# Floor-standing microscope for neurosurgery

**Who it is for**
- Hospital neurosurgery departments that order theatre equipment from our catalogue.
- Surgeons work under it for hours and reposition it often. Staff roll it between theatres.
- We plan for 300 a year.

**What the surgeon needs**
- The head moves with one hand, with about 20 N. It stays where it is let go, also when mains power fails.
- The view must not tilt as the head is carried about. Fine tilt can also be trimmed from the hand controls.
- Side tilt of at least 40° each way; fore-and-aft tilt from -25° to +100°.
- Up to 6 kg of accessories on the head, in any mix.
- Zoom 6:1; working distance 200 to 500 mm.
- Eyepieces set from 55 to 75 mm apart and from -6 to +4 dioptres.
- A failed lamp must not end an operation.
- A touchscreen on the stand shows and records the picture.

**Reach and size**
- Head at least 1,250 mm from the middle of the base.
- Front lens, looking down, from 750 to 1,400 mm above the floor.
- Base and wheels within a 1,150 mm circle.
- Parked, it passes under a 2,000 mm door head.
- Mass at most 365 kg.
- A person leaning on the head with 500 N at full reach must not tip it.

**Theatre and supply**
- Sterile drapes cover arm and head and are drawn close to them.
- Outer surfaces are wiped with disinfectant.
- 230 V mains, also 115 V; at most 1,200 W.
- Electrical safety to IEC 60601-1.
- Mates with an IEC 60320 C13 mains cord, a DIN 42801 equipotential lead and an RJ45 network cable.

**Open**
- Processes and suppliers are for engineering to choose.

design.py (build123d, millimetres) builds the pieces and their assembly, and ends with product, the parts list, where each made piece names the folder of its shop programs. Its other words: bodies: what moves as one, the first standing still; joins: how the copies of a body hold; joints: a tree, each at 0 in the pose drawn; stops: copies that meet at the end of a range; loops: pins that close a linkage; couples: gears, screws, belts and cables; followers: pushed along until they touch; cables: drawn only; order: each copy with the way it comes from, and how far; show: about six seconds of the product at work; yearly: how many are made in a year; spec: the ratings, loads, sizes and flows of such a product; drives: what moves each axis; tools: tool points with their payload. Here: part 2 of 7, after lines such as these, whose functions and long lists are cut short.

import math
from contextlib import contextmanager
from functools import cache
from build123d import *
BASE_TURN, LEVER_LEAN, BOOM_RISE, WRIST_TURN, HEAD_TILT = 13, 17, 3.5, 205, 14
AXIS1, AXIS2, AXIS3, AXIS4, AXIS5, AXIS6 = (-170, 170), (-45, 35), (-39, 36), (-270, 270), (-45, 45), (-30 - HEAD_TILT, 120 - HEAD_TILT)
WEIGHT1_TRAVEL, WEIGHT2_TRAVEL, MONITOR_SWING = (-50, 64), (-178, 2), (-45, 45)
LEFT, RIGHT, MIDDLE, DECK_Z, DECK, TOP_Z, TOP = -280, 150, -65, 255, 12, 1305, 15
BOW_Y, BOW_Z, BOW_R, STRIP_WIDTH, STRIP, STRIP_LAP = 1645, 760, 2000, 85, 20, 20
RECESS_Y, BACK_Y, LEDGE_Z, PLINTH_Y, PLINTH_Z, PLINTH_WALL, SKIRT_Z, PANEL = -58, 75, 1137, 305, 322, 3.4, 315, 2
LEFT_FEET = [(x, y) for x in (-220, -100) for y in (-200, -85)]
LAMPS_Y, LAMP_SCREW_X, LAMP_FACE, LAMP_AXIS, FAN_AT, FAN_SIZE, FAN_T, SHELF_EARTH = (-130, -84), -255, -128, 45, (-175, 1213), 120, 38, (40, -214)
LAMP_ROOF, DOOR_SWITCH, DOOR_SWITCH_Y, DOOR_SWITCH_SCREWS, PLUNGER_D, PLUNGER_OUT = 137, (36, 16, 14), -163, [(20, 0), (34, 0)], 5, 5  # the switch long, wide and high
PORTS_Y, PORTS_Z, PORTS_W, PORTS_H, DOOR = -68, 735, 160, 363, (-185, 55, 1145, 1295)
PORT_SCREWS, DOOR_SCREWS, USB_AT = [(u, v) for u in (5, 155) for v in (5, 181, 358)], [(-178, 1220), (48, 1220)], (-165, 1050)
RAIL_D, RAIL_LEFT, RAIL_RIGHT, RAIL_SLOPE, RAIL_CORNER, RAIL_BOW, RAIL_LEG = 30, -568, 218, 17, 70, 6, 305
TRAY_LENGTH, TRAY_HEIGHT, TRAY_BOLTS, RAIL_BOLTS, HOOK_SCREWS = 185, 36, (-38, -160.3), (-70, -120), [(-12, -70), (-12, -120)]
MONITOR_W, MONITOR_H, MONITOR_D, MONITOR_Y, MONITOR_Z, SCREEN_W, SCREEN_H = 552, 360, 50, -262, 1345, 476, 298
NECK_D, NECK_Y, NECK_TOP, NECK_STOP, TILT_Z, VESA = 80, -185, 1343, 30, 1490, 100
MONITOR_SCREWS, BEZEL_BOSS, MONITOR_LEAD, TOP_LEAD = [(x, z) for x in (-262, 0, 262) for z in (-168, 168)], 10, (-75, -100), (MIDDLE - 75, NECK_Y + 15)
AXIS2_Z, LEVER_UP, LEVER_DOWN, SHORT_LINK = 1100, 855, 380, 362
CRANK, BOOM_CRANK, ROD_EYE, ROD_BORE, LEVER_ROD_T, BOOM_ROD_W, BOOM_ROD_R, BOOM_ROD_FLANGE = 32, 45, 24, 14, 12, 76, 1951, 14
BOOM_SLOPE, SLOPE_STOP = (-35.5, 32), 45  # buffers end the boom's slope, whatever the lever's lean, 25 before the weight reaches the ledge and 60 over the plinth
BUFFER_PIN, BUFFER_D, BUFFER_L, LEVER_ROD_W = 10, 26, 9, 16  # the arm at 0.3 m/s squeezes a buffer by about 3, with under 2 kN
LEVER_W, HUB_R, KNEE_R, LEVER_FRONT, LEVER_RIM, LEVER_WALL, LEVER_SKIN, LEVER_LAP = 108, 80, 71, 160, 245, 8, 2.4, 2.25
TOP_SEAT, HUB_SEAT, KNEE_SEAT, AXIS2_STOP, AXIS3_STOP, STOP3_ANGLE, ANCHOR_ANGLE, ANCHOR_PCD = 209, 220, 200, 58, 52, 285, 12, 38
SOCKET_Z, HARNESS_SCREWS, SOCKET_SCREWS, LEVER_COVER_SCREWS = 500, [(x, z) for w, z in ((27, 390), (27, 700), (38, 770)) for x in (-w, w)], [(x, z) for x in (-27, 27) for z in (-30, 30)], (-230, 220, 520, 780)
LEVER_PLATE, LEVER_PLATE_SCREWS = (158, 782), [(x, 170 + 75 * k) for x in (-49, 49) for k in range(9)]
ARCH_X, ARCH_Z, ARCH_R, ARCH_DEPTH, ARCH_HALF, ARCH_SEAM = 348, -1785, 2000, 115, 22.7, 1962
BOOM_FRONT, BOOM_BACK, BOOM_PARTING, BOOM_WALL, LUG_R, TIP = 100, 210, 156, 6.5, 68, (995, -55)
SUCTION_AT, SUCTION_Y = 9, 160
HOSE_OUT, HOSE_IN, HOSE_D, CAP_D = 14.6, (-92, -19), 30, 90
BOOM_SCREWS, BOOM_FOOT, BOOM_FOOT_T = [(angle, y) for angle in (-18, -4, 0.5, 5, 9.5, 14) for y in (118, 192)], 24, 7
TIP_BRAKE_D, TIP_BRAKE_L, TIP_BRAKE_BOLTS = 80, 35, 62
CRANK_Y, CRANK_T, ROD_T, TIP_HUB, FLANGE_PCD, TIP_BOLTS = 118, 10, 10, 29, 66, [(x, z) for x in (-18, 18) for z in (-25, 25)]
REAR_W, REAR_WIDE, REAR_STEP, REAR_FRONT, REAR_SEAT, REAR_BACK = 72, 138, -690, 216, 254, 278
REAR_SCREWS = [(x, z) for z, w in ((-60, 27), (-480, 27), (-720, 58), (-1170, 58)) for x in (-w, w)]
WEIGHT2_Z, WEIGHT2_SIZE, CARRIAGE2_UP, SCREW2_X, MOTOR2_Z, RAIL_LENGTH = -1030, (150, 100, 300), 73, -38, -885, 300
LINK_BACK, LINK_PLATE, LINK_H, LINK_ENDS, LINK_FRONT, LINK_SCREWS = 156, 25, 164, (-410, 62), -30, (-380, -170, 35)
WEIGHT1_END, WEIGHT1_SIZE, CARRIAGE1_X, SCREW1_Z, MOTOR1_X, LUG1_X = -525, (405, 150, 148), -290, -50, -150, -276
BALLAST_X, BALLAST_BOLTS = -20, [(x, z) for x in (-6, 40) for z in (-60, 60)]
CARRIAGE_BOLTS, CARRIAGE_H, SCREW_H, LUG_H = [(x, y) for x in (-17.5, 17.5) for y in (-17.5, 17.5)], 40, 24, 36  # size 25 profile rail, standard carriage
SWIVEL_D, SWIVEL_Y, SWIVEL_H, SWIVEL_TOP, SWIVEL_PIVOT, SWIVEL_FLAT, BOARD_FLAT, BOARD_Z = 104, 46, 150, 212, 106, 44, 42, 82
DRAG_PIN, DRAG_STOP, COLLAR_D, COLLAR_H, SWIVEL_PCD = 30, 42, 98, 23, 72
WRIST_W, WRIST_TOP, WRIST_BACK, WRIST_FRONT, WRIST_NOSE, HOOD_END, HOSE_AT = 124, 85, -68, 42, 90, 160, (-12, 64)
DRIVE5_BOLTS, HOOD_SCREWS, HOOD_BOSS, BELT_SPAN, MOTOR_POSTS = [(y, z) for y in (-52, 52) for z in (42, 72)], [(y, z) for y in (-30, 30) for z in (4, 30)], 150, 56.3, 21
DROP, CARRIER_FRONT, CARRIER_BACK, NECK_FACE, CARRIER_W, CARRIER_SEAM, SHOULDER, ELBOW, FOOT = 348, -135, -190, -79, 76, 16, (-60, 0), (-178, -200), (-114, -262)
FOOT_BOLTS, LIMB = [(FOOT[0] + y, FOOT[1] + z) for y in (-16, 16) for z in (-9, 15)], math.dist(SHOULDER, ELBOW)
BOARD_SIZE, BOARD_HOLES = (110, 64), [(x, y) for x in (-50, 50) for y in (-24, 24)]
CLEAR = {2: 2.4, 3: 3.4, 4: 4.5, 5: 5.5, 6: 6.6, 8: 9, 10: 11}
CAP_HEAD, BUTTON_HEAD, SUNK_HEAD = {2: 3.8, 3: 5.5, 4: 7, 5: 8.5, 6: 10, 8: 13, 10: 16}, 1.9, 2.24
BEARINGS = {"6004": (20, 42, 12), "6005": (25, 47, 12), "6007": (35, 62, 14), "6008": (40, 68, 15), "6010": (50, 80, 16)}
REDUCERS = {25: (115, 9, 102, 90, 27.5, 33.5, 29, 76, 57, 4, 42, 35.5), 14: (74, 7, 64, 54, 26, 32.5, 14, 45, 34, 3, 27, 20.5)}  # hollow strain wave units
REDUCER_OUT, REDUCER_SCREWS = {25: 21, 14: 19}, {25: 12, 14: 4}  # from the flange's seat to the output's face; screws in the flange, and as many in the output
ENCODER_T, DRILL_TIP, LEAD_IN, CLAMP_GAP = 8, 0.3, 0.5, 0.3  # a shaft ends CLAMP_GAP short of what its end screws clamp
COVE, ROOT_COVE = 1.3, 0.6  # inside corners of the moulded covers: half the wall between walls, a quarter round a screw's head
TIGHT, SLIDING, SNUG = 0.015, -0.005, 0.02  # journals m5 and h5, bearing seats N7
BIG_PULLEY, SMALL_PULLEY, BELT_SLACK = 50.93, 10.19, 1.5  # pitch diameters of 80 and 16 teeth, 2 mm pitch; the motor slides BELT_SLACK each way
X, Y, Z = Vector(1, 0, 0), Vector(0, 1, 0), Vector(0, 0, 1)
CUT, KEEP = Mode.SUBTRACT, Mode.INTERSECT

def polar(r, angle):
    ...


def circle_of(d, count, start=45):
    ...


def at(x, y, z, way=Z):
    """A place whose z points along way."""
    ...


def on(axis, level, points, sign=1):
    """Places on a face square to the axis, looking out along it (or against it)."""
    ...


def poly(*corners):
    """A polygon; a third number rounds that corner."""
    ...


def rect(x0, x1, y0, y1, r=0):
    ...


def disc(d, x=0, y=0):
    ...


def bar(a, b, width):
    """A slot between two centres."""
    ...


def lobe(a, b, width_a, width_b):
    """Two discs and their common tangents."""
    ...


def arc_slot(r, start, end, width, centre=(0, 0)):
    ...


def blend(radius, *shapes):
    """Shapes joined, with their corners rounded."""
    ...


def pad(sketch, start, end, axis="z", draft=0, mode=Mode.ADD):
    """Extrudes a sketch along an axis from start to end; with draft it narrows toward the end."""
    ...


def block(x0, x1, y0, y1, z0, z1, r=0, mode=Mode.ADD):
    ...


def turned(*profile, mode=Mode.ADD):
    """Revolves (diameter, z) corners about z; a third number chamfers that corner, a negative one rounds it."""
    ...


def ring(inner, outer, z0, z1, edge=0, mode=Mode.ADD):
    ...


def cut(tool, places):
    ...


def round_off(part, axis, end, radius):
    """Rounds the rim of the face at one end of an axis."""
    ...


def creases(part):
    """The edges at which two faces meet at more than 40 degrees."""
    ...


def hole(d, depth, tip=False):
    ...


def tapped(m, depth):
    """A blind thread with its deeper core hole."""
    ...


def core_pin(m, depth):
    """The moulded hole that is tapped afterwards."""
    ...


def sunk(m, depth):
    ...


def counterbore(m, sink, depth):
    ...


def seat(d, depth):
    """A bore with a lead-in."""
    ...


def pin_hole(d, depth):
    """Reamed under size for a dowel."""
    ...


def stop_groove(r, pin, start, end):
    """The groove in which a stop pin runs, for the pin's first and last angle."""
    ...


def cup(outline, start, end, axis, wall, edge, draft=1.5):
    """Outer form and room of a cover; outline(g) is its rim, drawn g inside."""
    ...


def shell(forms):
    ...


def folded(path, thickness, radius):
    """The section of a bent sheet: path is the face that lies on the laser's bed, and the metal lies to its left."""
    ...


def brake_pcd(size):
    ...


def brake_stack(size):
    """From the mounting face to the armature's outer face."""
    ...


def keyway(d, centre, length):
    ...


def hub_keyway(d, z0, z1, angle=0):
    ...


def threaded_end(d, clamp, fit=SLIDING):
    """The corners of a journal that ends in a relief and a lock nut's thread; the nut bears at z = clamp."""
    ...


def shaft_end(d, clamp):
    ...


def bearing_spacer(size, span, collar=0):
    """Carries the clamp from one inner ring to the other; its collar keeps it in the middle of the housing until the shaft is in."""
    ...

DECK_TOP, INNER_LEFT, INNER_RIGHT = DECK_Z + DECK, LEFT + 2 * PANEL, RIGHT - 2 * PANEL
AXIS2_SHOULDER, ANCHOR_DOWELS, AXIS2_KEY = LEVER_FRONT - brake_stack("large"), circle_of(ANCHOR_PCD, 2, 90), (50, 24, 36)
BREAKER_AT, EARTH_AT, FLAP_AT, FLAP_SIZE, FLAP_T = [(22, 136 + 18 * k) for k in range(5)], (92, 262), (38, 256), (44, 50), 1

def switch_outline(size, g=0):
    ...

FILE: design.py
def make_switch_flap():
    """Clings to two magnets over the light-only switch, and comes off without a tool."""
    with BuildPart() as p:
        pad(switch_outline(FLAP_SIZE), 0, FLAP_T)
    return p.part


def make_lamp_door():
    with BuildPart() as p:
        pad(rect(*DOOR, 5), 0, PANEL, "x")
        cut(hole(CLEAR[4], PANEL), on("x", PANEL, DOOR_SCREWS))
    return p.part


LAMP_BOX_PATH, CHANGER_FEET = [(LAMP_FACE + 1, 0), (-74, 0), (-74, LAMP_ROOF), (INNER_LEFT + 2, LAMP_ROOF)], LEFT_FEET[2:]


def make_lamp_container():
    """With shelf and door it makes a duct from the front of the console over both lamps to the fan, and shields the top tray."""
    with BuildPart() as p:
        pad(folded(LAMP_BOX_PATH, PANEL, PANEL), -222, BACK_Y - 2 * PANEL, "y")
        block(LEFT, LEFT + STRIP + 2, -230, -194, 130, 140, mode=CUT)  # clears the edge strip
        cut(hole(CLEAR[4], PANEL), on("z", PANEL, CHANGER_FEET))
        cut(hole(CLEAR[3], PANEL), on("z", LAMP_ROOF, [(LEFT + PANEL + x, DOOR_SWITCH_Y + y) for x, y in DOOR_SWITCH_SCREWS]))
    return p.part


RAIL_RUN, RAIL_SEAT = 60, math.sqrt((RAIL_D / 2 - 3) ** 2 - (CAP_HEAD[6] / 2) ** 2)
RAIL_BOW_R = ((RAIL_RIGHT - RAIL_LEFT) / 2 - RAIL_CORNER - polar(RAIL_RUN, RAIL_BOW)[0]) / math.sin(math.radians(RAIL_BOW)) + RAIL_CORNER


def make_push_rail():
    """Lies in its own plane, from its rear ends at y = 0 toward -y."""
    with BuildLine() as path:
        run = Line((RAIL_LEFT, 0), (RAIL_LEFT, -RAIL_LEG))
        for radius, angle, straight in ((RAIL_CORNER, 90 - RAIL_BOW, RAIL_RUN), (RAIL_BOW_R, 2 * RAIL_BOW, RAIL_RUN), (RAIL_CORNER, 90 - RAIL_BOW, RAIL_LEG)):
            bend = JernArc(run @ 1, run % 1, radius, angle)
            run = Line(bend @ 1, bend @ 1 + (bend % 1) * straight)
    with BuildPart() as p:
        sweep(Plane.XZ * (disc(RAIL_D, RAIL_LEFT) - disc(RAIL_D - 6, RAIL_LEFT)), path.wire())
        for x, sign in ((RAIL_LEFT - RAIL_D / 2, -1), (RAIL_RIGHT + RAIL_D / 2, 1)):
            cut(counterbore(6, RAIL_D / 2, RAIL_D), on("x", x, [(y, 0) for y in RAIL_BOLTS], sign))
    return p.part


def tray_width(side):
    return RAIL_RIGHT - RAIL_D / 2 - RIGHT + PANEL if side > 0 else LEFT + PANEL - RAIL_LEFT - RAIL_D / 2


def tray(side):
    """A frame from the console's side at x = 0 out to the rail."""
    w, half = tray_width(side), TRAY_HEIGHT / 2

    def span(a, b):
        return sorted((side * a, side * b))

    with BuildPart() as p:
        block(*span(0, w), -TRAY_LENGTH, -6, -half, half, 5)
        if side < 0:
            block(*span(18, 182), -TRAY_LENGTH + 10, -20, 4 - half, half, 8.5, CUT)
            block(*span(198, w - 14), -TRAY_LENGTH + 10, -20, -half, half, 8.5, CUT)
            cut(tapped(5, 10), on("z", -half, HOOK_SCREWS, -1))
            cut(hole(CLEAR[6], 18), on("x", 0, [(y, 0) for y in TRAY_BOLTS]))
        else:
            block(*span(12, w - 12), -TRAY_LENGTH + 52, -57, -half, half, 9, CUT)
            cut(counterbore(6, w - 18, w), on("x", w, [(y, 0) for y in TRAY_BOLTS]))
        cut(hole(6, 14), on("x", side * w, [(y, 0) for y in RAIL_BOLTS], side))
    return p.part


def make_left_tray():
    return tray(-1)


def make_right_tray():
    return tray(1)


HOOK_PATH = [(-2, 0), (-30, 0), (-30, -200), (-140, -200), (-140, -160)]


def make_cable_hook():
    with BuildPart() as p:
        pad(folded(HOOK_PATH, 2, 4), -135, -55, "y")
        cut(hole(CLEAR[5], 2), on("z", 0, HOOK_SCREWS))
    return p.part


def monitor_bezel_forms():
    """The screen's middle is the origin, and it looks toward -y."""
    w, h = MONITOR_W / 2, MONITOR_H / 2
    outer, room = cup(lambda g: rect(g - w, w - g, g - h, h - g, 7 - g), MONITOR_D, 0, "y", 3, 4, 1)
    with BuildPart() as front:
        add(outer)
        for x in (14 - w, w - 14):
            block(x - 0.6, x + 0.6, -1, 0.6, -h, h, mode=CUT)  # seams of the side strips
    with BuildPart() as p:
        add(room)
        for x, z in MONITOR_SCREWS:
            pad(disc(6.5, x, z), 2, BEZEL_BOSS, "y", 1, CUT)
        add([core_pin(3, 5).moved(place) for place in on("y", BEZEL_BOSS, MONITOR_SCREWS)])
        pad(rect(-SCREEN_W / 2, SCREEN_W / 2, -SCREEN_H / 2, SCREEN_H / 2, 2), -1, 4, "y")
    return front.part, p.part


def make_monitor_bezel():
    with BuildPart() as p:
        shell(monitor_bezel_forms())
        cut(tapped(3, 5), on("y", BEZEL_BOSS, MONITOR_SCREWS))
    return p.part


VESA_HOLES = [(x, z + TILT_Z - MONITOR_Z - MONITOR_H / 2) for x in (-VESA / 2, VESA / 2) for z in (-VESA / 2, VESA / 2)]


def make_monitor_back():
    w, h = MONITOR_W / 2, MONITOR_H / 2
    with BuildPart() as p:
        pad(rect(-w, w, -h, h, 7), MONITOR_D, MONITOR_D + PANEL, "y")
        cut(hole(CLEAR[3], PANEL), on("y", MONITOR_D + PANEL, MONITOR_SCREWS))
        cut(hole(CLEAR[4], PANEL), on("y", MONITOR_D + PANEL, VESA_HOLES))  # VESA 100
        cut(hole(16, PANEL), on("y", MONITOR_D + PANEL, [MONITOR_LEAD]))
        for x in range(-180, 181, 20):
            pad(bar((x, 100), (x, 145), 4), MONITOR_D, MONITOR_D + PANEL, "y", mode=CUT)  # vents
    return p.part


POST_FEET = [(-14, 22), (14, 22)]


def make_monitor_neck():
    height = NECK_TOP - TOP_Z
    with BuildPart() as p:
        turned((10.1, 0), (NECK_D, 0, 0.5), (NECK_D, height, 2), (22, height), (22, 15.3), (10.1, 15.3))
        pad(stop_groove(NECK_STOP, 6, 270 + MONITOR_SWING[0], 270 + MONITOR_SWING[1]), 0, 7, mode=CUT)
        cut(counterbore(6, 20, height), on("z", 0, POST_FEET, -1))
    return p.part


POST_LENGTH, TILT_FEET = TILT_Z - 22 - NECK_TOP, [(-14, 22), (14, 22)]


def make_monitor_post():
    with BuildPart() as p:
        block(-24, 24, 13, 31, 0, POST_LENGTH, 4)
        cut(tapped(6, 14), on("z", 0, POST_FEET, -1))
        cut(tapped(5, 12), on("z", POST_LENGTH, TILT_FEET))
    return p.part


# ---------------------------------------------------------------- lever
def lever_outline(g):
    return blend(70 + g, bar((0, -LEVER_DOWN), (0, LEVER_UP), LEVER_W - 2 * g), disc(2 * (HUB_R - g)), disc(2 * (KNEE_R - g), 0, -LEVER_DOWN))


PIVOTS = (((0, LEVER_UP), "6008", TOP_SEAT), ((0, 0), "6010", HUB_SEAT), ((0, -LEVER_DOWN), "6008", KNEE_SEAT))


@cache
def lever_casting():
    floor, half = LEVER_FRONT + LEVER_WALL, LEVER_W / 2 - LEVER_WALL
    with BuildPart() as p:
        pad(lever_outline(0), LEVER_FRONT - 2, LEVER_RIM + 2, "y", 1)
    with BuildPart() as core:
        pad(lever_outline(LEVER_WALL), floor, LEVER_RIM + 20, "y")
        round_off(core, "y", 0, 4)
        pad(bar((0, SOCKET_Z - 22), (0, SOCKET_Z + 14), 26), LEVER_FRONT - 22, floor, "y")
        for (x, z), size, face in PIVOTS:
            pad(rect(-HUB_R, HUB_R, z - 58, z + 58) if z < LEVER_UP else rect(-half, half, z - 44, z + half), floor, face + 2, "y", mode=CUT)
        pad(rect(-half, half, LEVER_UP - 74, LEVER_UP), floor, floor + 6, "y", mode=CUT)
        pad(rect(-HUB_R, HUB_R, -LEVER_DOWN - KNEE_R, -LEVER_DOWN), floor, KNEE_SEAT + 2, "y", mode=CUT)
        for (x, z), size, face in PIVOTS:
            pad(disc(BEARINGS[size][1] - 8, x, z), LEVER_FRONT - 22, face + 4, "y")
    return p.part, core.part


def lever_cover_screws():
    """Square to the cover's drafted sides."""
    lean, half = math.radians(3), LEVER_W / 2 + LEVER_LAP
    return [at(s * (half - 6 * math.tan(lean)), LEVER_RIM - 6, z, (s * math.cos(lean), math.sin(lean), 0)) for s in (-1, 1) for z in LEVER_COVER_SCREWS]


def make_lever():
    with BuildPart() as p:
        shell(lever_casting())
        block(-90, 90, LEVER_FRONT - 3, LEVER_FRONT, -500, 950, mode=CUT)
        block(-90, 90, LEVER_RIM, LEVER_RIM + 3, -500, 950, mode=CUT)
        cut(tapped(3, 8), on("y", LEVER_RIM, LEVER_PLATE_SCREWS))
        for ((x, z), size, face), spot in zip(PIVOTS, (80, 143, 124)):
            _, d, width = BEARINGS[size]
            cut(hole(spot, 3), [at(x, face + 3, z, Y)])
            cut(seat(d - SNUG, width), [at(x, LEVER_FRONT, z, -Y), at(x, face, z, Y)])
        pad(stop_groove(AXIS2_STOP, BUFFER_D, *(180 + ANCHOR_ANGLE - LEVER_LEAN - a for a in AXIS2[::-1])), HUB_SEAT - BUFFER_L - 1, HUB_SEAT, "y", mode=CUT)
        pad(Pos(0, LEVER_UP) * stop_groove(AXIS3_STOP, BUFFER_D, *(STOP3_ANGLE + BOOM_RISE - LEVER_LEAN + a for a in AXIS3)), LEVER_FRONT, LEVER_FRONT + BUFFER_L + 1, "y", mode=CUT)
        cut(tapped(5, 10), on("y", LEVER_FRONT, circle_of(brake_pcd("large"), 4), -1))
        cut(tapped(5, 10), on("y", KNEE_SEAT, [(x, z - LEVER_DOWN) for x, z in circle_of(brake_pcd("medium"), 4)]))
        cut(hole(4, LEVER_WALL), on("y", LEVER_FRONT, [(x, z + SOCKET_Z) for x, z in SOCKET_SCREWS] + HARNESS_SCREWS, -1))
        cut(hole(4, 14), lever_cover_screws())
    return p.part


def make_lever_plate():
    """Closes the lever's channel, so that it bears the head's twist."""
    with BuildPart() as p:
        pad(rect(1.8 - LEVER_W / 2, LEVER_W / 2 - 1.8, *LEVER_PLATE, 3), LEVER_RIM, LEVER_RIM + PANEL, "y")
        cut(hole(CLEAR[3], PANEL), on("y", LEVER_RIM + PANEL, LEVER_PLATE_SCREWS))
    return p.part


@cache
def lever_cover_forms():
    forms = []
    for g in (0, LEVER_SKIN):
        with BuildPart() as p:
            pad(lever_outline(g - LEVER_LAP), LEVER_RIM - 12, LEVER_RIM + 70, "y", 3)
            pad(disc(2 * (8000 - g), LEVER_RIM + 58 - 8000, 130), -100, 100, "x", mode=KEEP)
            round_off(p, "y", -1, 12 - g)
        forms.append(p.part)
    return forms


def make_lever_cover():
    with BuildPart() as p:
        shell(lever_cover_forms())
        cut(hole(CLEAR[4], 4), [place * Pos(0, 0, 0.5) for place in lever_cover_screws()])
    return p.part


def make_hose_socket():
    """Stands on the lever's front, z outward; the hose leaves toward +y."""
    with BuildPart() as p:
        block(-33, 33, -37, 37, 0, 3, 5)
        pad(poly((-33, 2), (33, 2), (33, 50, 4), (8, 50, 12)), -21, 21, "x")
        pad(poly((-27, 0), (30, 0), (30, 47), (9, 47, 9)), -18, 18, "x", mode=CUT)
        cut(hole(25, 4), [at(0, 33.5, 28, Y)])
        cut(hole(CLEAR[4], 3), on("z", 3, SOCKET_SCREWS))
    return p.part


ANCHOR_T, ANCHOR_STOP = 12, polar(AXIS2_STOP, 180 - ANCHOR_ANGLE)

def make_anchor_ring():
    """Holds the lever on axis 2, and carries its buffer and the levelling linkage's fixed pins. Its z points to the back, so angles run the other way."""
    with BuildPart() as p:
        pad(lobe((0, 0), ANCHOR_STOP, 84, 22), 0.6, ANCHOR_T)
        pad(disc(55), 0, 0.6)
        cut(hole(25, ANCHOR_T), [at(0, 0, ANCHOR_T)])
        cut(counterbore(5, 5.5, ANCHOR_T), on("z", ANCHOR_T, circle_of(ANCHOR_PCD, 4)))
        cut(pin_hole(6, ANCHOR_T), on("z", ANCHOR_T, ANCHOR_DOWELS))
        cut(pin_hole(BUFFER_PIN, ANCHOR_T), on("z", ANCHOR_T, [ANCHOR_STOP]))
        cut(hole(8, ANCHOR_T), on("z", ANCHOR_T, circle_of(2 * CRANK, 2, -ANCHOR_ANGLE)))
    return p.part


def make_lever_rod():
    """One of two: while one pulls, the other pushes."""
    with BuildPart() as p:
        pad(blend(20, rect(-LEVER_ROD_W / 2, LEVER_ROD_W / 2, 0, LEVER_UP), disc(ROD_EYE + 1), disc(ROD_EYE + 1, 0, LEVER_UP)), 0, LEVER_ROD_T, "y")
        cut(pin_hole(ROD_BORE, LEVER_ROD_T), on("y", LEVER_ROD_T, [(0, 0), (0, LEVER_UP)]))
    return p.part


SQUARE, CRANK_D, CRANK_BORE = 17, 25, 32 - SNUG


def crank(*eyes):
    """Each eye is (place along x, width, hole)."""
    with BuildPart() as p:
        for x, width, d in eyes:
            pad(lobe((0, 0), (x, 0), 42, width), 0, CRANK_T)
            cut(hole(d, CRANK_T), [at(x, 0, CRANK_T)])
        block(-SQUARE / 2, SQUARE / 2, -SQUARE / 2, SQUARE / 2, 0, CRANK_T, mode=CUT)
    return p.part


def make_lever_crank():
    return crank((CRANK, ROD_EYE, 8), (-CRANK, ROD_EYE, 8))


def make_boom_crank():
    """Its tail carries the buffers that end the boom's slope."""
    return crank((BOOM_CRANK, ROD_EYE, ROD_BORE - SNUG), (-SLOPE_STOP, 20, BUFFER_PIN - SNUG))


def make_tip_crank():
    with BuildPart() as p:
        pad(lobe((0, 0), (BOOM_CRANK, 0), 44, ROD_EYE), 0, CRANK_T)
        pad(disc(44), CRANK_T, TIP_HUB)
        cut(hole(25, TIP_HUB), [at(0, 0, TIP_HUB)])
        hub_keyway(25, 0, TIP_HUB)
        cut(hole(8, CRANK_T), [at(BOOM_CRANK, 0, CRANK_T)])
    return p.part


REAR_CRANK_Y, AXIS3_FLANGE, THRUST_WASHER = HUB_SEAT + ANCHOR_T - CRANK_T, -11, 1.5
CRANK_SHAFT = REAR_CRANK_Y + CRANK_T - CRANK_Y


def make_crank_shaft():
    """Hardened and ground where the needles run; the end screws draw both cranks onto its tight squares."""
    half = (SQUARE + SNUG) / 2
    with BuildPart() as p:
        side = [(0, CLAMP_GAP), (CRANK_D - 1, CLAMP_GAP, 0.5), (CRANK_D - 1, CRANK_T), (CRANK_D + SLIDING, CRANK_T)]
        turned(*side, *[(d, CRANK_SHAFT - z, *edge) for d, z, *edge in side[::-1]])
        for z, angle in ((0, 0), (CRANK_SHAFT - CRANK_T, -ANCHOR_ANGLE)):
            pad(disc(2 * CRANK_D) - Rot(0, 0, angle) * rect(-half, half, -half, half), z, z + CRANK_T, mode=CUT)
        cut(tapped(8, 16), [at(0, 0, CLAMP_GAP, -Z), at(0, 0, CRANK_SHAFT - CLAMP_GAP)])
    return p.part


def make_crank_spacer():
    with BuildPart() as p:
        ring(CRANK_D + 0.1, 35, 0, LEVER_FRONT + AXIS3_FLANGE - THRUST_WASHER - CRANK_Y - CRANK_T - 0.1, 0.5)
    return p.part


def flanged_shaft(clamp, bore, shoulder=4, stub=0, flange=83.97):
    """A 40 shaft whose flange is screwed on from the bearing's side; z = 0 at the first bearing."""
    end = shaft_end(40, clamp)
    tail = [(25, end), (25, end + stub, 1)] if stub else []
    turned((bore, -shoulder - 7), (flange, -shoulder - 7, 0.5), (flange, -shoulder, 0.5), (47, -shoulder), (47, 0), (40 + SLIDING, 0), *threaded_end(40, clamp), *tail, (bore, end + stub))
    cut(sunk(6, 7), on("z", -shoulder, circle_of(FLANGE_PCD, 6, 0)))


def make_axis_3_shaft():
    with BuildPart() as p:
        flanged_shaft(TOP_SEAT - LEVER_FRONT, CRANK_BORE)
    return p.part


KNEE_CLAMP = KNEE_SEAT - LEVER_FRONT + brake_stack("medium")
KNEE_KEY = (40, KNEE_CLAMP - 24, 36)


def make_knee_shaft():
    with BuildPart() as p:
        flanged_shaft(KNEE_CLAMP, 20)
        keyway(*KNEE_KEY)
    return p.part


def make_axis_2_spacer():
    return bearing_spacer("6010", HUB_SEAT - LEVER_FRONT, 70)


def make_axis_3_spacer():
    return bearing_spacer("6008", TOP_SEAT - LEVER_FRONT, 58)


def make_knee_spacer():
    return bearing_spacer("6008", KNEE_SEAT - LEVER_FRONT, 58)


# ---------------------------------------------------------------- boom
def arch(section, start=-ARCH_HALF, end=ARCH_HALF, mode=Mode.ADD):
    """Sweeps a section, drawn as (y, radius), along the boom's arc."""
    first = Pos(ARCH_X, 0, ARCH_Z) * Rot(0, start, 0) * (Plane.YZ * section)
    revolve(first, Axis((ARCH_X, 0, ARCH_Z), Y), end - start, mode=mode)


def on_arch(angle, r, y):
    """A place on the boom: z points out of the arc, x along it toward the tip."""
    return Pos(ARCH_X, y, ARCH_Z) * Rot(0, angle, 0) * Pos(0, 0, r)


BOOM_MID, BOOM_UNDER, LUG_WALL_Y = (BOOM_FRONT + BOOM_BACK) / 2, ARCH_R - ARCH_DEPTH, 140
TIP_SEAT, TIP_WALL, REAR_PIN = 198, 16, (-SHORT_LINK, 0)


def main_lug(g):
    left, right = Vector(polar(LUG_R - g, 188)), Vector(polar(LUG_R - g, -35))
    return disc(2 * (LUG_R - g)) + poly(*[(v.X, v.Y) for v in (left, right, right + Vector(polar(185, 55)), left + Vector(polar(112, 98)))])


def tip_lug(g):
    x, z = TIP
    return poly((x - 150 + 1.2 * g, z + 112), (x - 4, z - 96 + 1.7 * g, 54 - g), (x + 68 - 1.2 * g, z + 9), (x + 76 - 1.2 * g, z + 48))


@cache
def boom_casting():
    f, b, u, w = BOOM_FRONT, BOOM_BACK, BOOM_UNDER, BOOM_WALL
    with BuildPart() as p:
        arch(poly((f, ARCH_SEAM), (f, u + 13), (f + 12, u + 1.2), (BOOM_PARTING, u), (b - 12, u + 1.2), (b, u + 13), (b, ARCH_SEAM)))
        pad(main_lug(0), BOOM_PARTING, f + 1, "y", 1.5)
        pad(poly((-152, 56), (-114, HOSE_IN[1], 8), (-40, HOSE_IN[1]), (-40, 76)), BOOM_PARTING, f + 9, "y", 1.5)  # hose inlet
        pad(tip_lug(0), BOOM_PARTING, f + 1, "y", 1.5)
        pad(tip_lug(0), BOOM_PARTING, b - 1, "y", 1.5)
    with BuildPart() as core:
        arch(poly((f + w, 1.1 * ARCH_R), (f + w, u + 16), (f + 15, u + 7), (b - 15, u + 7), (b - w, u + 16), (b - w, 1.1 * ARCH_R)), -ARCH_HALF - 1, ARCH_HALF + 1)
        split(bisect_by=Plane.XY.offset(ARCH_Z + ARCH_R), keep=Keep.BOTTOM)
        pad(main_lug(8) + rect(-60, 110, 100, 125), f + w + 1, LUG_WALL_Y, "y")
        pad(poly((-146, 62), (-109, HOSE_IN[1] + 8, 6), (-76, HOSE_IN[1] + 8, 6), (-84, 80)), f + 16, BOOM_PARTING - 7, "y")
        pad(tip_lug(8) + rect(TIP[0] - 90, TIP[0] + 40, TIP[1] + 60, TIP[1] + 100), CRANK_Y - 1, TIP_SEAT - TIP_WALL, "y")
        for d, centre, start, end in ((72, (0, 0), f - 20, LUG_WALL_Y), (48, TIP, f - 20, BOOM_PARTING), (35, TIP, BOOM_PARTING, b + 20), (72, TIP, TIP_SEAT + 2, b + 20)):
            pad(disc(d, *centre), start, end, "y")
        pad(disc(48, *REAR_PIN) + rect(REAR_PIN[0] - 24, REAR_PIN[0] + 24, -40, 0), b - 34, b, "y", mode=CUT)
        for slope, side in zip(BOOM_SLOPE, (1, -1)):  # ribs for the buffers on both sides of the crank's tail
            for start, end in ((f + w, CRANK_Y - 1), (CRANK_Y + CRANK_T + 1, LUG_WALL_Y)):
                pad(Rot(0, 0, 270 - slope) * rect(SLOPE_STOP - 7.5, LUG_R, side * BUFFER_D / 2, side * (BUFFER_D / 2 + 12)), start, end, "y", mode=CUT)
        for angle, y in BOOM_SCREWS:  # bosses under the cover's feet
            edge = f if y < BOOM_MID else b
            arch(rect(edge, edge + math.copysign(BOOM_FOOT, y - edge), ARCH_SEAM - 10, ARCH_SEAM + 2), angle - 0.25, angle + 0.25, CUT)
    return p.part, core.part


def boom_screws(r):
    """Upright in the arc, heads below."""
    return [on_arch(angle, r, y) * Rot(180, 0, 0) for angle, y in BOOM_SCREWS]


def make_boom():
    with BuildPart() as p:
        shell(boom_casting())
        cut(hole(78, 7), [at(0, BOOM_FRONT + 1, 0, -Y)])
        cut(hole(84, 7), [at(0, BOOM_PARTING, 0, Y)])
        cut(hole(39, 16), [at(0, BOOM_PARTING, 0, Y)])
        cut(pin_hole(BUFFER_PIN, 16), on("y", BOOM_PARTING, [polar(AXIS3_STOP, STOP3_ANGLE)]))
        cut(hole(6, 9), on("y", BOOM_PARTING - 7, circle_of(FLANGE_PCD, 6, 0)))
        cut(seat(62 - SNUG, 13), [at(TIP[0], BOOM_FRONT + 1, TIP[1], -Y)])
        cut(hole(54, 20), [at(TIP[0], BOOM_FRONT, TIP[1], -Y)])
        cut(hole(78, BOOM_BACK - TIP_SEAT), [at(TIP[0], BOOM_BACK, TIP[1], Y)])
        cut(seat(47 - SNUG, 12), [at(TIP[0], TIP_SEAT, TIP[1], Y)])
        cut(hole(41, 30), [at(TIP[0], TIP_SEAT, TIP[1], Y)])
        cut(hole(CLEAR[5], TIP_WALL), on("y", TIP_SEAT, [(TIP[0] + x, TIP[1] + z) for x, z in circle_of(TIP_BRAKE_BOLTS, 4)]))
        cut(hole(25, 34), [at(REAR_PIN[0], BOOM_BACK, REAR_PIN[1], Y)])
        cut(hole(22, 12), [at(HOSE_IN[0], 132, HOSE_IN[1] - 2, -Z)])
        cut(hole(6, 9), [on_arch(SUCTION_AT, BOOM_UNDER + 8, SUCTION_Y)])
        cut(sunk(6, ARCH_SEAM - BOOM_UNDER), boom_screws(BOOM_UNDER + 0.6))
    return p.part


def boom_cover_section(g=0):
    f, b = BOOM_FRONT + g, BOOM_BACK - g
    return poly((f, ARCH_SEAM), (f, ARCH_R - 14 - g / 2, 8 - g), (f + 16 - g / 2, ARCH_R - g, 8 - g), (b - 16 + g / 2, ARCH_R - g, 8 - g), (b, ARCH_R - 14 - g / 2, 8 - g), (b, ARCH_SEAM))


def boom_cover_profile():
    """Its feet are screwed onto both rims of the boom, which makes a closed box of the two; it lifts off for the rod, the tip's brake and the cables."""
    feet = [rect(y, y + BOOM_FOOT, ARCH_SEAM, ARCH_SEAM + BOOM_FOOT_T) for y in (BOOM_FRONT, BOOM_BACK - BOOM_FOOT)]
    return boom_cover_section() - boom_cover_section(BOOM_SKIN) + feet


HOSE_OUT_Y, HOSE_OUT_D, BOOM_SKIN = 176, 25, 2.5


def make_boom_cover():
    with BuildPart() as p:
        arch(boom_cover_profile())
        cut(hole(6, BOOM_FOOT_T + 2), boom_screws(ARCH_SEAM - 1))
        cut(hole(HOSE_OUT_D, 8), [on_arch(HOSE_OUT, ARCH_R + 1, HOSE_OUT_Y)])
    return p.part


def boom_end_cap_forms():
    """z points out of the boom's end, y out of the arc from its underside."""
    half = (BOOM_BACK - BOOM_FRONT) / 2

    def outline(g):
        side = [(half - 12 - g / 2, g, 6 - g), (half - g, 12 + g / 2, 6 - g), (half - g, ARCH_DEPTH - 14 - g / 2, 8 - g), (half - 16 - g / 2, ARCH_DEPTH - g, 8 - g)]
        return poly(*side, *[(-x, y, r) for x, y, r in side[::-1]])

    return cup(outline, 0, 8, "z", 2.5, 4)


def make_boom_end_cap():
    with BuildPart() as p:
        shell(boom_end_cap_forms())
    return p.part


PIVOT_STEM, PORT_STEM = (78.08, 5), (20.08, 4)  # knurled: diameter and length


def stem(d, length):
    return [(d, 0), (d, -length, 0.5)]


def make_pivot_cap():
    with BuildPart() as p:
        turned((0, 12), (56, 11.5), (CAP_D, 8, -4), (CAP_D, 0), *stem(*PIVOT_STEM), (72, -PIVOT_STEM[1]), (72, 6), (0, 6))
    return p.part


TIP_FLANGE_Y, TIP_KEY = SWIVEL_Y + SWIVEL_FLAT, (25, CRANK_Y - BOOM_FRONT + TIP_HUB, 56)


def make_tip_shaft():
    """z = 0 at the front bearing, pointing to the back."""
    face, step, clamp = TIP_FLANGE_Y - BOOM_FRONT, CRANK_Y - BOOM_FRONT, TIP_SEAT - BOOM_FRONT
    with BuildPart() as p:
        turned((0, face), (80, face, 0.5), (80, face + 8, 0.5), (42, face + 8), (42, 0), (35, 0), (35, step, 0.5), (25, step), *threaded_end(25, clamp, 0), (0, shaft_end(25, clamp)))
        keyway(*TIP_KEY)
        block(33, 51, -50, 50, face, face + 8, mode=CUT)
        cut(sunk(6, 8), on("z", face + 8, [(z, x) for x, z in TIP_BOLTS]))
    return p.part


def make_tip_spacer():
    with BuildPart() as p:
        ring(25.1, 31, 0, TIP_SEAT - 12 - CRANK_Y - TIP_HUB - TIP_BRAKE_L, 0.5)
    return p.part


ROD_WINDOWS = 6


def make_boom_rod():
    """Arched, so that it stays inside the boom, and as deep as the boom allows, since the arch works in bending."""
    eyes, angles = [(0, BOOM_CRANK), (TIP[0], TIP[1] + BOOM_CRANK)], (98, 72.5)
    knees = [(ARCH_X + a, ARCH_Z + b) for a, b in (polar(BOOM_ROD_R, angle) for angle in angles)]
    step = (angles[0] - angles[1]) / ROD_WINDOWS
    with BuildPart() as p:
        pad(blend(0, arc_slot(BOOM_ROD_R, *angles[::-1], BOOM_ROD_W, (ARCH_X, ARCH_Z)), *[lobe(eye, knee, ROD_EYE, BOOM_ROD_W) for eye, knee in zip(eyes, knees)]), 0, ROD_T, "y")
        for k in range(ROD_WINDOWS):
            start = angles[1] + step * k + 1
            pad(arc_slot(BOOM_ROD_R, start, start + step - 2, BOOM_ROD_W - 2 * BOOM_ROD_FLANGE, (ARCH_X, ARCH_Z)), 0, ROD_T, "y", mode=CUT)
        cut(hole(8, ROD_T), on("y", ROD_T, eyes[:1]))
        cut(pin_hole(ROD_BORE, ROD_T), on("y", ROD_T, eyes[1:]))
    return p.part


def link_pin(collar):
    """Pressed in below z = 0; the rear link's bearings sit beyond the collar."""
    end = collar + REAR_SEAT - REAR_FRONT - CLAMP_GAP
    with BuildPart() as p:
        turned((0, -24), (25.05, -24, 1), (25.05, 0), (34, 0), (34, collar - 3, 0.5), (26, collar - 3), (26, collar), (20, collar), (20, end, 1), (0, end))
        cut(tapped(8, 18), [at(0, 0, end)])
    return p.part


def make_upper_link_pin():
    return link_pin(REAR_FRONT - BOOM_BACK)


def make_lower_link_pin():
    return link_pin(REAR_FRONT - LINK_BACK)


# ---------------------------------------------------------------- rear link and its weight
REAR_LENGTH = LEVER_UP + LEVER_DOWN


def rear_outline(g):
    a, b, end = REAR_W / 2 - g, REAR_WIDE / 2 - g, -REAR_LENGTH - 40 + g
    side = [(a, 36 - g, 30 - g), (a, REAR_STEP - g, 4 + g), (b, REAR_STEP - g, 10 - g), (b, end + 60, 20), (30 - g / 2, end, 20)]
    return poly(*side, *[(-x, z, r) for x, z, r in side[::-1]])


def rear_depth(g):
    """The link seen from the side, as (y, z): it deepens toward the step."""
    return poly((150, 60), (REAR_SEAT + 2 - g, 60), (REAR_SEAT + 2 - g, -40), (REAR_BACK + 2 - g, REAR_STEP), (REAR_BACK + 2 - g, -1300), (150, -1300))


@cache
def rear_link_casting():
    with BuildPart() as p:
        pad(rear_outline(0), REAR_FRONT - 2, REAR_BACK + 4, "y", 1)
        pad(rear_depth(0), -80, 80, "x", mode=KEEP)
    with BuildPart() as core:
        pad(rear_outline(7), REAR_FRONT - 20, REAR_BACK, "y")
        pad(rear_depth(10), -80, 80, "x", mode=KEEP)
        fillet([e for e in core.edges() if min(v.Y for v in e.vertices()) > REAR_FRONT and abs(e.center().X) > 1 and e.center().Z < -40], 2.5)
        for z0, z1 in ((-30, 40), (-REAR_LENGTH - 45, -REAR_LENGTH + 32)):
            block(-70, 70, REAR_FRONT - 2, REAR_BACK, z0, z1, mode=CUT)
        for x, z in REAR_SCREWS:
            pad(bar((x, z), (x + math.copysign(10, x), z), 12), REAR_FRONT - 2, REAR_BACK, "y", mode=CUT)
        pad(rect(SCREW2_X - 14, SCREW2_X + 14, LUG2_Z + WEIGHT2_TRAVEL[0] - 12, LUG2_Z + WEIGHT2_TRAVEL[1] + 12, 5), REAR_SEAT, REAR_BACK + 20, "y")
        for z in (0, -REAR_LENGTH):
            pad(disc(34, 0, z), REAR_FRONT - 10, REAR_BACK + 20, "y")
            pad(disc(46, 0, z), REAR_SEAT + 2, REAR_BACK + 20, "y")
    return p.part, core.part


REAR_FLOOR, LUG2_Z, REAR_LEAD = REAR_BACK - 8, WEIGHT2_Z + CARRIAGE2_UP, (30, -1130)
BRACKET_FEET, LUG_FEET = [(-7, 0), (7, 0)], [(-6.5, 0), (6.5, 0)]
RAIL_HOLES = [60 * k + 30 - RAIL_LENGTH / 2 for k in range(RAIL_LENGTH // 60)]


def make_rear_link():
    with BuildPart() as p:
        shell(rear_link_casting())
        block(-80, 80, REAR_FRONT - 3, REAR_FRONT, -1300, 60, mode=CUT)
        block(-80, 80, REAR_BACK, REAR_BACK + 3, -1300, 0, mode=CUT)
        for z in (0, -REAR_LENGTH):
            cut(hole(52, 30), [at(0, REAR_SEAT + 30, z, Y)])
            cut(seat(42 - SNUG, 12), [at(0, REAR_FRONT, z, -Y), at(0, REAR_SEAT, z, Y)])
        cut(tapped(4, 8), on("y", REAR_FRONT, REAR_SCREWS, -1))
        cut(hole(6, 8), on("y", REAR_BACK, [(0, WEIGHT2_Z + z) for z in RAIL_HOLES]))
        cut(sunk(4, 8), on("y", REAR_BACK, [(SCREW2_X + x, MOTOR2_Z - 4) for x, _ in BRACKET_FEET]))
    return p.part


def make_link_spacer():
    return bearing_spacer("6004", REAR_SEAT - REAR_FRONT, 32)


def make_rear_link_plate():
    with BuildPart() as p:
        pad(rear_outline(0), REAR_FRONT - PANEL, REAR_FRONT, "y")
        cut(hole(36, PANEL), on("y", REAR_FRONT, [(0, 0), (0, -REAR_LENGTH)]))
        cut(hole(9, PANEL), on("y", REAR_FRONT, [REAR_LEAD]))
        cut(hole(CLEAR[4], PANEL), on("y", REAR_FRONT, REAR_SCREWS))
    return p.part


WEIGHT_GAP, RAIL_ROOM = 4, 24
WEIGHT2_BOLTS, WEIGHT2_LUG = [(CARRIAGE2_UP + x, y) for x, y in CARRIAGE_BOLTS], [(CARRIAGE2_UP, SCREW2_X + y) for y, _ in LUG_FEET]


def carriage_pocket():
    return rect(-50, 50, -25, 25, 11)


def make_rear_weight():
    """z = 0 is the face toward the link; x runs along the rail."""
    wide, deep, long = WEIGHT2_SIZE
    with BuildPart() as p:
        block(-long / 2, long / 2, -wide / 2, wide / 2, 0, deep, 10)
        block(-long, long, -14, 14, 0, RAIL_ROOM - WEIGHT_GAP, mode=CUT)
        pad(Pos(CARRIAGE2_UP, 0) * carriage_pocket(), 0, CARRIAGE_H - WEIGHT_GAP, mode=CUT)
        cut(counterbore(6, 31, deep), on("z", deep, WEIGHT2_BOLTS))
        cut(counterbore(5, 50, deep), on("z", deep, WEIGHT2_LUG))
    return p.part


NEMA17 = [(x, y) for x in (-15.5, 15.5) for y in (-15.5, 15.5)]


def make_motor_bracket():
    """The motor's face lies on z = 0 and its screw runs along +z; the foot is at y = -SCREW_H."""
    with BuildPart() as p:
        block(-21, 21, -SCREW_H, 21, 0, 8, 2)
        cut(hole(22.1, 8), [at(0, 0, 8)])  # NEMA 17
        cut(hole(CLEAR[3], 8), on("z", 8, NEMA17))
        cut(tapped(4, 7), on("y", -SCREW_H, [(x, 4) for x, _ in BRACKET_FEET], -1))
    return p.part


def make_nut_lug():
    """The screw runs along z; the foot is at y = -LUG_H."""
    with BuildPart() as p:
        block(-12, 12, -LUG_H, 13, -7, 7, 2)
        cut(hole(10.3, 14), [at(0, 0, 7)])
        cut(hole(3, 14), on("z", 7, circle_of(16, 2, 90)))
        cut(tapped(5, 12), on("y", -LUG_H, LUG_FEET, -1))
    return p.part


# ---------------------------------------------------------------- bottom link and its weight
LINK_FACE, RAIL1_X, RAIL1_Z, LINK_LEAD = LINK_BACK - LINK_PLATE, -258, 22, (-125, -5)
LINK_CLAMPS = [(-300, -60), (-50, 66)]  # clamping holes


def make_bottom_link():
    half = LINK_H / 2
    with BuildPart() as p:
        pad(rect(*LINK_ENDS, -half, half), LINK_FACE, LINK_BACK, "y")
        cut(seat(84, 7), [at(0, LINK_BACK, 0, Y)])
        cut(hole(20, LINK_PLATE), [at(0, LINK_BACK, 0, Y)])
        cut(tapped(6, 12), on("y", LINK_BACK - 7, circle_of(FLANGE_PCD, 6, 0)))
        cut(hole(25, LINK_PLATE), on("y", LINK_BACK, [REAR_PIN]))
        cut(hole(9, LINK_PLATE), on("y", LINK_BACK, [LINK_LEAD, *LINK_CLAMPS]))
        cut(counterbore(10, 11, LINK_PLATE), on("y", LINK_BACK, BALLAST_BOLTS))
        cut(tapped(6, 12), on("y", LINK_FACE, [(RAIL1_X + x, RAIL1_Z) for x in RAIL_HOLES], -1))
        cut(counterbore(4, 15, LINK_PLATE), on("y", LINK_BACK, [(MOTOR1_X - 4, SCREW1_Z + z) for z, _ in BRACKET_FEET]))
        for sign in (-1, 1):
            cut(tapped(4, 8), on("z", sign * half, [(x, LINK_FACE + LINK_PLATE / 2) for x in LINK_SCREWS], sign))
    return p.part


def make_ballast():
    half = LINK_H / 2 - 2
    with BuildPart() as p:
        pad(rect(BALLAST_X, LINK_ENDS[1], -half, half, 6), LINK_FRONT + 5, LINK_FACE, "y")
        cut(hole(25, 14 - BALLAST_X, True), [at(BALLAST_X, LINK_FACE - 18, 0, -X)])  # cable way
        cut(hole(20, 18), [at(0, LINK_FACE, 0, Y)])
        cut(tapped(10, 20), on("y", LINK_FACE, BALLAST_BOLTS))
    return p.part


def make_front_weight():
    """In the bottom link's coordinates."""
    long, deep, high = WEIGHT1_SIZE
    back, x1 = LINK_FACE - WEIGHT_GAP, WEIGHT1_END + long
    with BuildPart() as p:
        pad(rect(back - deep, back, -high / 2, high / 2, 4), WEIGHT1_END, x1, "x")
        for z, height in ((RAIL1_Z, RAIL_ROOM), (SCREW1_Z, SCREW_H + 7)):  # clear the rail and the screw
            pad(rect(WEIGHT1_END + 14, x1 + 20, z - 14, z + 14, 11), LINK_FACE - height, back, "y", mode=CUT)
        pad(Pos(CARRIAGE1_X, RAIL1_Z) * carriage_pocket(), LINK_FACE - CARRIAGE_H, back, "y", mode=CUT)
        pad(rect(LUG1_X - 28, x1 + 20, SCREW1_Z - 14, SCREW1_Z + 14, 11), LINK_FACE - SCREW_H - LUG_H, back, "y", mode=CUT)
        pad(rect(MOTOR1_X - 13 - WEIGHT1_TRAVEL[1], x1 + 20, -high, SCREW1_Z + 24, 11), LINK_FACE - SCREW_H - 24, back, "y", mode=CUT)  # clears the motor
        pad(rect(LINK_LEAD[0] - 12 - WEIGHT1_TRAVEL[1], x1 + 20, SCREW1_Z, RAIL1_Z, 11), LINK_FACE - RAIL_ROOM, back, "y", mode=CUT)  # clears the motors' leads
        cut(counterbore(6, 61, deep), on("y", back - deep, [(CARRIAGE1_X + x, RAIL1_Z + z) for x, z in CARRIAGE_BOLTS], -1))
        cut(counterbore(5, 44, deep), on("y", back - deep, [(LUG1_X, SCREW1_Z + z) for z, _ in LUG_FEET], -1))
        for z in (-25, 55):
            block(WEIGHT1_END - 1, x1 + 1, back - deep, back - deep + 2, z - 3.5, z + 3.5, mode=CUT)
    return p.part


def weight_nose_forms():
    """z points out of the weight's end."""
    _, deep, high = WEIGHT1_SIZE
    outer, room = cup(lambda g: rect(g - deep / 2, deep / 2 - g, g - high / 2 + 4, high / 2 - 4 - g, 12 - g), 0, 30, "z", 3, 6, 14)
    with BuildPart() as p:
        add(outer)
        pad(rect(-deep, deep, 4.5 - high / 2, high), 0, 30, "z", 1, KEEP)  # an upright land for the gate, under the rim
    return p.part, room


def make_weight_nose():
    with BuildPart() as p:
        shell(weight_nose_forms())
    return p.part


SLEEVE_BEND = 8
SLEEVE_PATH = [(LINK_BACK, LINK_H / 2 + PANEL), (LINK_FRONT - PANEL, LINK_H / 2 + PANEL), (LINK_FRONT - PANEL, -LINK_H / 2 - PANEL), (LINK_BACK, -LINK_H / 2 - PANEL)]


def make_weight_sleeve():
    with BuildPart() as p:
        pad(folded(SLEEVE_PATH, PANEL, SLEEVE_BEND), *LINK_ENDS, "x")
        for sign in (-1, 1):
            cut(hole(CLEAR[4], PANEL), on("z", sign * (LINK_H / 2 + PANEL), [(x, LINK_FACE + LINK_PLATE / 2) for x in LINK_SCREWS], sign))
    return p.part


# ---------------------------------------------------------------- axis 4
SWIVEL_SPIGOT, DRAG_SWING = 97, AXIS4[1] / 2
BOARD_POSTS = [(y, BOARD_Z + x) for x, y in BOARD_HOLES]


def swivel_cap_screws(r):
    return [at(*polar(r, a), SWIVEL_H - 5, (*polar(1, a), 0)) for a in (-90, 0)]


def make_swivel_housing():
    bore = BEARINGS["6008"][1] - SNUG
    with BuildPart() as p:
        turned((62, 15), (bore, 15), (bore, 0, LEAD_IN), (SWIVEL_D, 0, 1), (SWIVEL_D, SWIVEL_H - 10), (SWIVEL_SPIGOT, SWIVEL_H - 10), (SWIVEL_SPIGOT, SWIVEL_H, 0.5),
               (bore, SWIVEL_H, LEAD_IN), (bore, SWIVEL_H - 15), (62, SWIVEL_H - 15))
        block(-60, 60, SWIVEL_FLAT, 60, 0, SWIVEL_H, mode=CUT)
        block(-60, -BOARD_FLAT, -60, 60, 26, SWIVEL_H - 12, mode=CUT)
        block(-2, 2, -60, 1 - SWIVEL_D / 2, 0, SWIVEL_H - 10, mode=CUT)
        pad(stop_groove(DRAG_STOP, 6, -90 - DRAG_SWING, -90 + DRAG_SWING), 0, 6, mode=CUT)
        cut(tapped(6, 10), on("y", SWIVEL_FLAT, [(x, SWIVEL_PIVOT + z) for x, z in TIP_BOLTS]))
        cut(tapped(3, 7), on("x", -BOARD_FLAT, BOARD_POSTS, -1))
        cut(tapped(4, 9), on("z", SWIVEL_H, circle_of(brake_pcd("small"), 4)))
        cut(tapped(3, 6), swivel_cap_screws(SWIVEL_SPIGOT / 2))
    return p.part


def swivel_cap_forms():
    outer, room = cup(lambda g: disc(SWIVEL_D - 2 * g), SWIVEL_H - 10, SWIVEL_TOP, "z", 3, 5, 1)
    with BuildPart() as p:
        add(room)
        ring(0, 25, SWIVEL_TOP - 5, SWIVEL_TOP)
    return outer, p.part


def make_swivel_cap():
    with BuildPart() as p:
        shell(swivel_cap_forms())
        cut(hole(CLEAR[3], 5), swivel_cap_screws(SWIVEL_D / 2))
        cut(hole(25, 8), [at(-SWIVEL_D / 2 - 1, 0, SWIVEL_H + 15, -X)])
    return p.part


SIDE_BOX_RIM, SIDE_BOX_END = -30, -BOARD_FLAT - 10 - 1.6 - 60 - 2.5


def side_box_saddle(beyond=0):
    """The box's rim follows the swivel housing."""
    with BuildPart() as p:
        ring(0, SWIVEL_D + 1, -beyond, SWIVEL_TOP + beyond)
    return p.part


def side_box_forms():
    forms = []
    for g in (0, 2.5):
        with BuildPart() as p:
            pad(rect(g - 44, 44 - g, 20 + g, 200 - g, 8 - g), SIDE_BOX_RIM, SIDE_BOX_END + g, "x", 1)
            pad(poly((0, 203 - g), (-130, 161 - g), (-130, 220), (0, 220)), -60, 60, "y", mode=CUT)
            round_off(p, "x", 0, 6 - g)
            if g:
                fillet([e for e in creases(p.part) if e.center().X < SIDE_BOX_RIM - 0.1], COVE)
                add(side_box_saddle())
                add([hole(CLEAR[3], 5).moved(place) for place in on("x", SIDE_BOX_END, BOARD_POSTS, -1)])
        forms.append(p.part)
    return forms


def make_side_box():
    with BuildPart() as p:
        shell(side_box_forms())
    return p.part


SWIVEL_CLAMP = SWIVEL_H + brake_stack("small")
SWIVEL_KEY = (40, SWIVEL_CLAMP - 16, 20)


def make_swivel_shaft():
    with BuildPart() as p:
        turned((25, -COLLAR_H), (COLLAR_D, -COLLAR_H, 0.5), (COLLAR_D, 9 - COLLAR_H, 0.5), (47, 9 - COLLAR_H), (47, 0), (40 + SLIDING, 0), *threaded_end(40, SWIVEL_CLAMP), (25, shaft_end(40, SWIVEL_CLAMP)))
        keyway(*SWIVEL_KEY)
        cut(sunk(6, 9), on("z", 9 - COLLAR_H, circle_of(SWIVEL_PCD, 4)))
        cut(pin_hole(6, 9), [at(DRAG_PIN, 0, 9 - COLLAR_H)])
    return p.part

def make_swivel_spacer():
    return bearing_spacer("6008", SWIVEL_H)


def make_drag_ring():
    """Dragged along by the shaft's pin, it lets axis 4 turn one and a half times."""
    with BuildPart() as p:
        ring(47.1, COLLAR_D, 9.1 - COLLAR_H, -0.2, 0.5)
        pad(stop_groove(DRAG_PIN, 6, WRIST_TURN - DRAG_SWING, WRIST_TURN + DRAG_SWING), 9 - COLLAR_H, 15 - COLLAR_H, mode=CUT)
        cut(pin_hole(6, 14), [at(0, -DRAG_STOP, 0)])
    return p.part


# ---------------------------------------------------------------- axis 5
def shield(g):
    half = WRIST_W / 2 - g
    return poly((-half, WRIST_TOP - g, 8 - g), (-half, 0), (half, 0), (half, WRIST_TOP - g, 8 - g)) + disc(2 * half)


WRIST_SEAT, DRIVE5_FACE, DRIVE5_LEAD, AXIS5_STOP = -30, WRIST_FRONT + 8, 67, 40.5


@cache
def wrist_housing_casting():
    with BuildPart() as p:
        pad(shield(-0.5) + rect(-WRIST_W / 2 - 0.5, WRIST_W / 2 + 0.5, 20, WRIST_TOP + 3.6, 8), WRIST_FRONT + 2, WRIST_BACK - 2, "x", 1)
    with BuildPart() as core:
        pad(disc(WRIST_W - 13), WRIST_SEAT + 2, WRIST_FRONT + 30, "x")
        round_off(core, "x", 0, 3)
        pad(disc(60), WRIST_BACK - 30, 0, "x")
        pad(rect(-18, 18, 43, WRIST_TOP - 8, 6), WRIST_BACK + 10, WRIST_FRONT + 30, "x")  # cable way
        for s in (-1, 1):
            pad(rect(s * 33, s * (WRIST_W / 2 - 7), 34, WRIST_TOP - 7, 5), WRIST_BACK + 8, WRIST_FRONT - 18, "x")  # pockets
    return p.part, core.part


def make_wrist_housing():
    with BuildPart() as p:
        shell(wrist_housing_casting())
        block(WRIST_FRONT, 50, -70, 70, -70, 100, mode=CUT)
        block(-90, WRIST_BACK, -70, 70, -70, 100, mode=CUT)
        block(-90, 50, -70, 70, WRIST_TOP, 100, mode=CUT)
        cut(hole(REDUCERS[25][0] + 1, 14), [at(WRIST_FRONT, 0, 0, X)])
        cut(hole(95, 5), [at(WRIST_SEAT + 5, 0, 0, X)])
        cut(tapped(4, 12), on("x", WRIST_SEAT, circle_of(brake_pcd("small"), 4)))
        pad(stop_groove(AXIS5_STOP, 6, 270 - AXIS5[1], 270 - AXIS5[0]), WRIST_BACK, WRIST_BACK + 6, "x", mode=CUT)
        cut(seat(68 - SNUG, 15), [at(WRIST_BACK, 0, 0, -X), at(WRIST_SEAT, 0, 0, X)])
        cut(hole(25, 10), [at(0, 0, WRIST_TOP)])
        cut(hole(22, WRIST_W / 2 - 15), on("y", WRIST_W / 2 + 1, [HOSE_AT]))
        cut(tapped(6, 13), on("z", WRIST_TOP, circle_of(SWIVEL_PCD, 4)))
        cut(tapped(5, 10), on("x", WRIST_FRONT, DRIVE5_BOLTS))
    return p.part


def reducer_bolts(size):
    return circle_of(REDUCERS[size][2], REDUCER_SCREWS[size], 0)


def output_bolts(size):
    return circle_of(REDUCERS[size][8], REDUCER_SCREWS[size], 0)


def reducer_seat(size, axis, level, sign, centre, thickness):
    """Bore and flange threads for a strain wave unit."""
    cut(hole(REDUCERS[size][3], thickness), on(axis, level, [centre], sign))
    cut(hole(REDUCERS[size][9], thickness), on(axis, level, [(centre[0] + a, centre[1] + b) for a, b in reducer_bolts(size)], sign))


NOSE_SCREWS = [(WRIST_FRONT + 4, 20)]


def make_wrist_drive_plate():
    with BuildPart() as p:
        pad(shield(3), WRIST_FRONT, DRIVE5_FACE, "x")
        reducer_seat(25, "x", DRIVE5_FACE, 1, (0, 0), 8)
        cut(hole(CLEAR[5], 8), on("x", DRIVE5_FACE, DRIVE5_BOLTS))
        cut(hole(4, 8), on("x", DRIVE5_FACE, [(s * MOTOR_POSTS, BELT_SPAN) for s in (-1, 1)]))
        cut(hole(12, 8), [at(DRIVE5_FACE, 0, DRIVE5_LEAD, X)])
        for sign in (-1, 1):
            cut(tapped(3, 6), on("y", sign * (WRIST_W / 2 - 3), NOSE_SCREWS, sign))
    return p.part


def make_motor_plate():
    """Its slots tension the belt."""
    with BuildPart() as p:
        block(-MOTOR_POSTS - 6, MOTOR_POSTS + 6, -12, 12, 0, 4, 5)
        cut(hole(14, 4), [at(0, 0, 4)])
        cut(sunk(3, 4), on("z", 4, circle_of(22, 2, 0)))
        for x in (-MOTOR_POSTS, MOTOR_POSTS):
            pad(bar((x, -BELT_SLACK), (x, BELT_SLACK), CLEAR[4]), 0, 4, mode=CUT)
    return p.part


def wrist_nose_forms():
    outer, room = cup(shield, WRIST_FRONT, WRIST_NOSE, "x", 2.5, 7, 1)
    with BuildPart() as p:
        add(room)
        pad(rect(-29, 29, BELT_SPAN - 20, BELT_SPAN + 20, 5), WRIST_NOSE - 5, WRIST_NOSE, "x")
        add([hole(CLEAR[3], 5).moved(place) for place in on("x", WRIST_NOSE, HOOD_SCREWS)])
    return outer, p.part


def make_wrist_nose():
    with BuildPart() as p:
        shell(wrist_nose_forms())
        for sign in (-1, 1):
            cut(hole(CLEAR[3], 4), on("y", sign * WRIST_W / 2, NOSE_SCREWS, sign))
    return p.part


def motor_hood_forms():
    outer, room = cup(lambda g: rect(g - 45, 45 - g, g - 12, 80 - g, 12 - g), WRIST_NOSE, HOOD_END, "x", 2.5, 9, 3)
    with BuildPart() as p:
        add(room)
        for y, z in HOOD_SCREWS:
            pad(disc(6.5, y, z), HOOD_END, HOOD_BOSS, "x", 1, CUT)
        add([core_pin(3, 5).moved(place) for place in on("x", HOOD_BOSS, HOOD_SCREWS, -1)])
    return outer, p.part


def make_motor_hood():
    with BuildPart() as p:
        shell(motor_hood_forms())
        cut(tapped(3, 5), on("x", HOOD_BOSS, HOOD_SCREWS, -1))
    return p.part


AXIS5_CLAMP, AXIS5_STUB = WRIST_SEAT - WRIST_BACK + ENCODER_T, 30
AXIS5_KEY = (25, shaft_end(40, AXIS5_CLAMP) + AXIS5_STUB / 2, 25)


def make_axis_5_shaft():
    with BuildPart() as p:
        flanged_shaft(AXIS5_CLAMP, 10, stub=AXIS5_STUB, flange=92)
        keyway(*AXIS5_KEY)
        cut(pin_hole(6, 7), [at(0, -AXIS5_STOP, -4)])
    return p.part


def make_axis_5_spacer():
    return bearing_spacer("6008", WRIST_SEAT - WRIST_BACK, 58)


# ---------------------------------------------------------------- carrier arm, drawn as (y, z) from axis 5
def carrier_outline(g):
    return blend(24 + g, bar(SHOULDER, ELBOW, CARRIER_W - 2 * g), bar(ELBOW, FOOT, CARRIER_W - 2 * g))


CARRIER_HOSE, CARRIER_PARTING, CARRIER_WAY, CARRIER_T = (-120, 0), CARRIER_FRONT - 6, (-58, -27), CARRIER_FRONT - CARRIER_BACK
DOWN_LIMB = Vector(0, ELBOW[0] - SHOULDER[0], ELBOW[1] - SHOULDER[1]).normalized()
CARRIER_RIM = Location(Plane((CARRIER_FRONT - CARRIER_T / 2, *SHOULDER), x_dir=DOWN_LIMB, z_dir=DOWN_LIMB.cross(X))) * Pos(0, 0, CARRIER_SEAM)
CARRIER_SCREWS = [(70, 0), (LIMB - 30, 0)]


def over_rim(sketch, start, end, mode=Mode.ADD):
    """Extrudes square to the open side of the upper limb."""
    extrude((CARRIER_RIM * Pos(0, 0, start) * sketch).faces(), end - start, mode=mode)
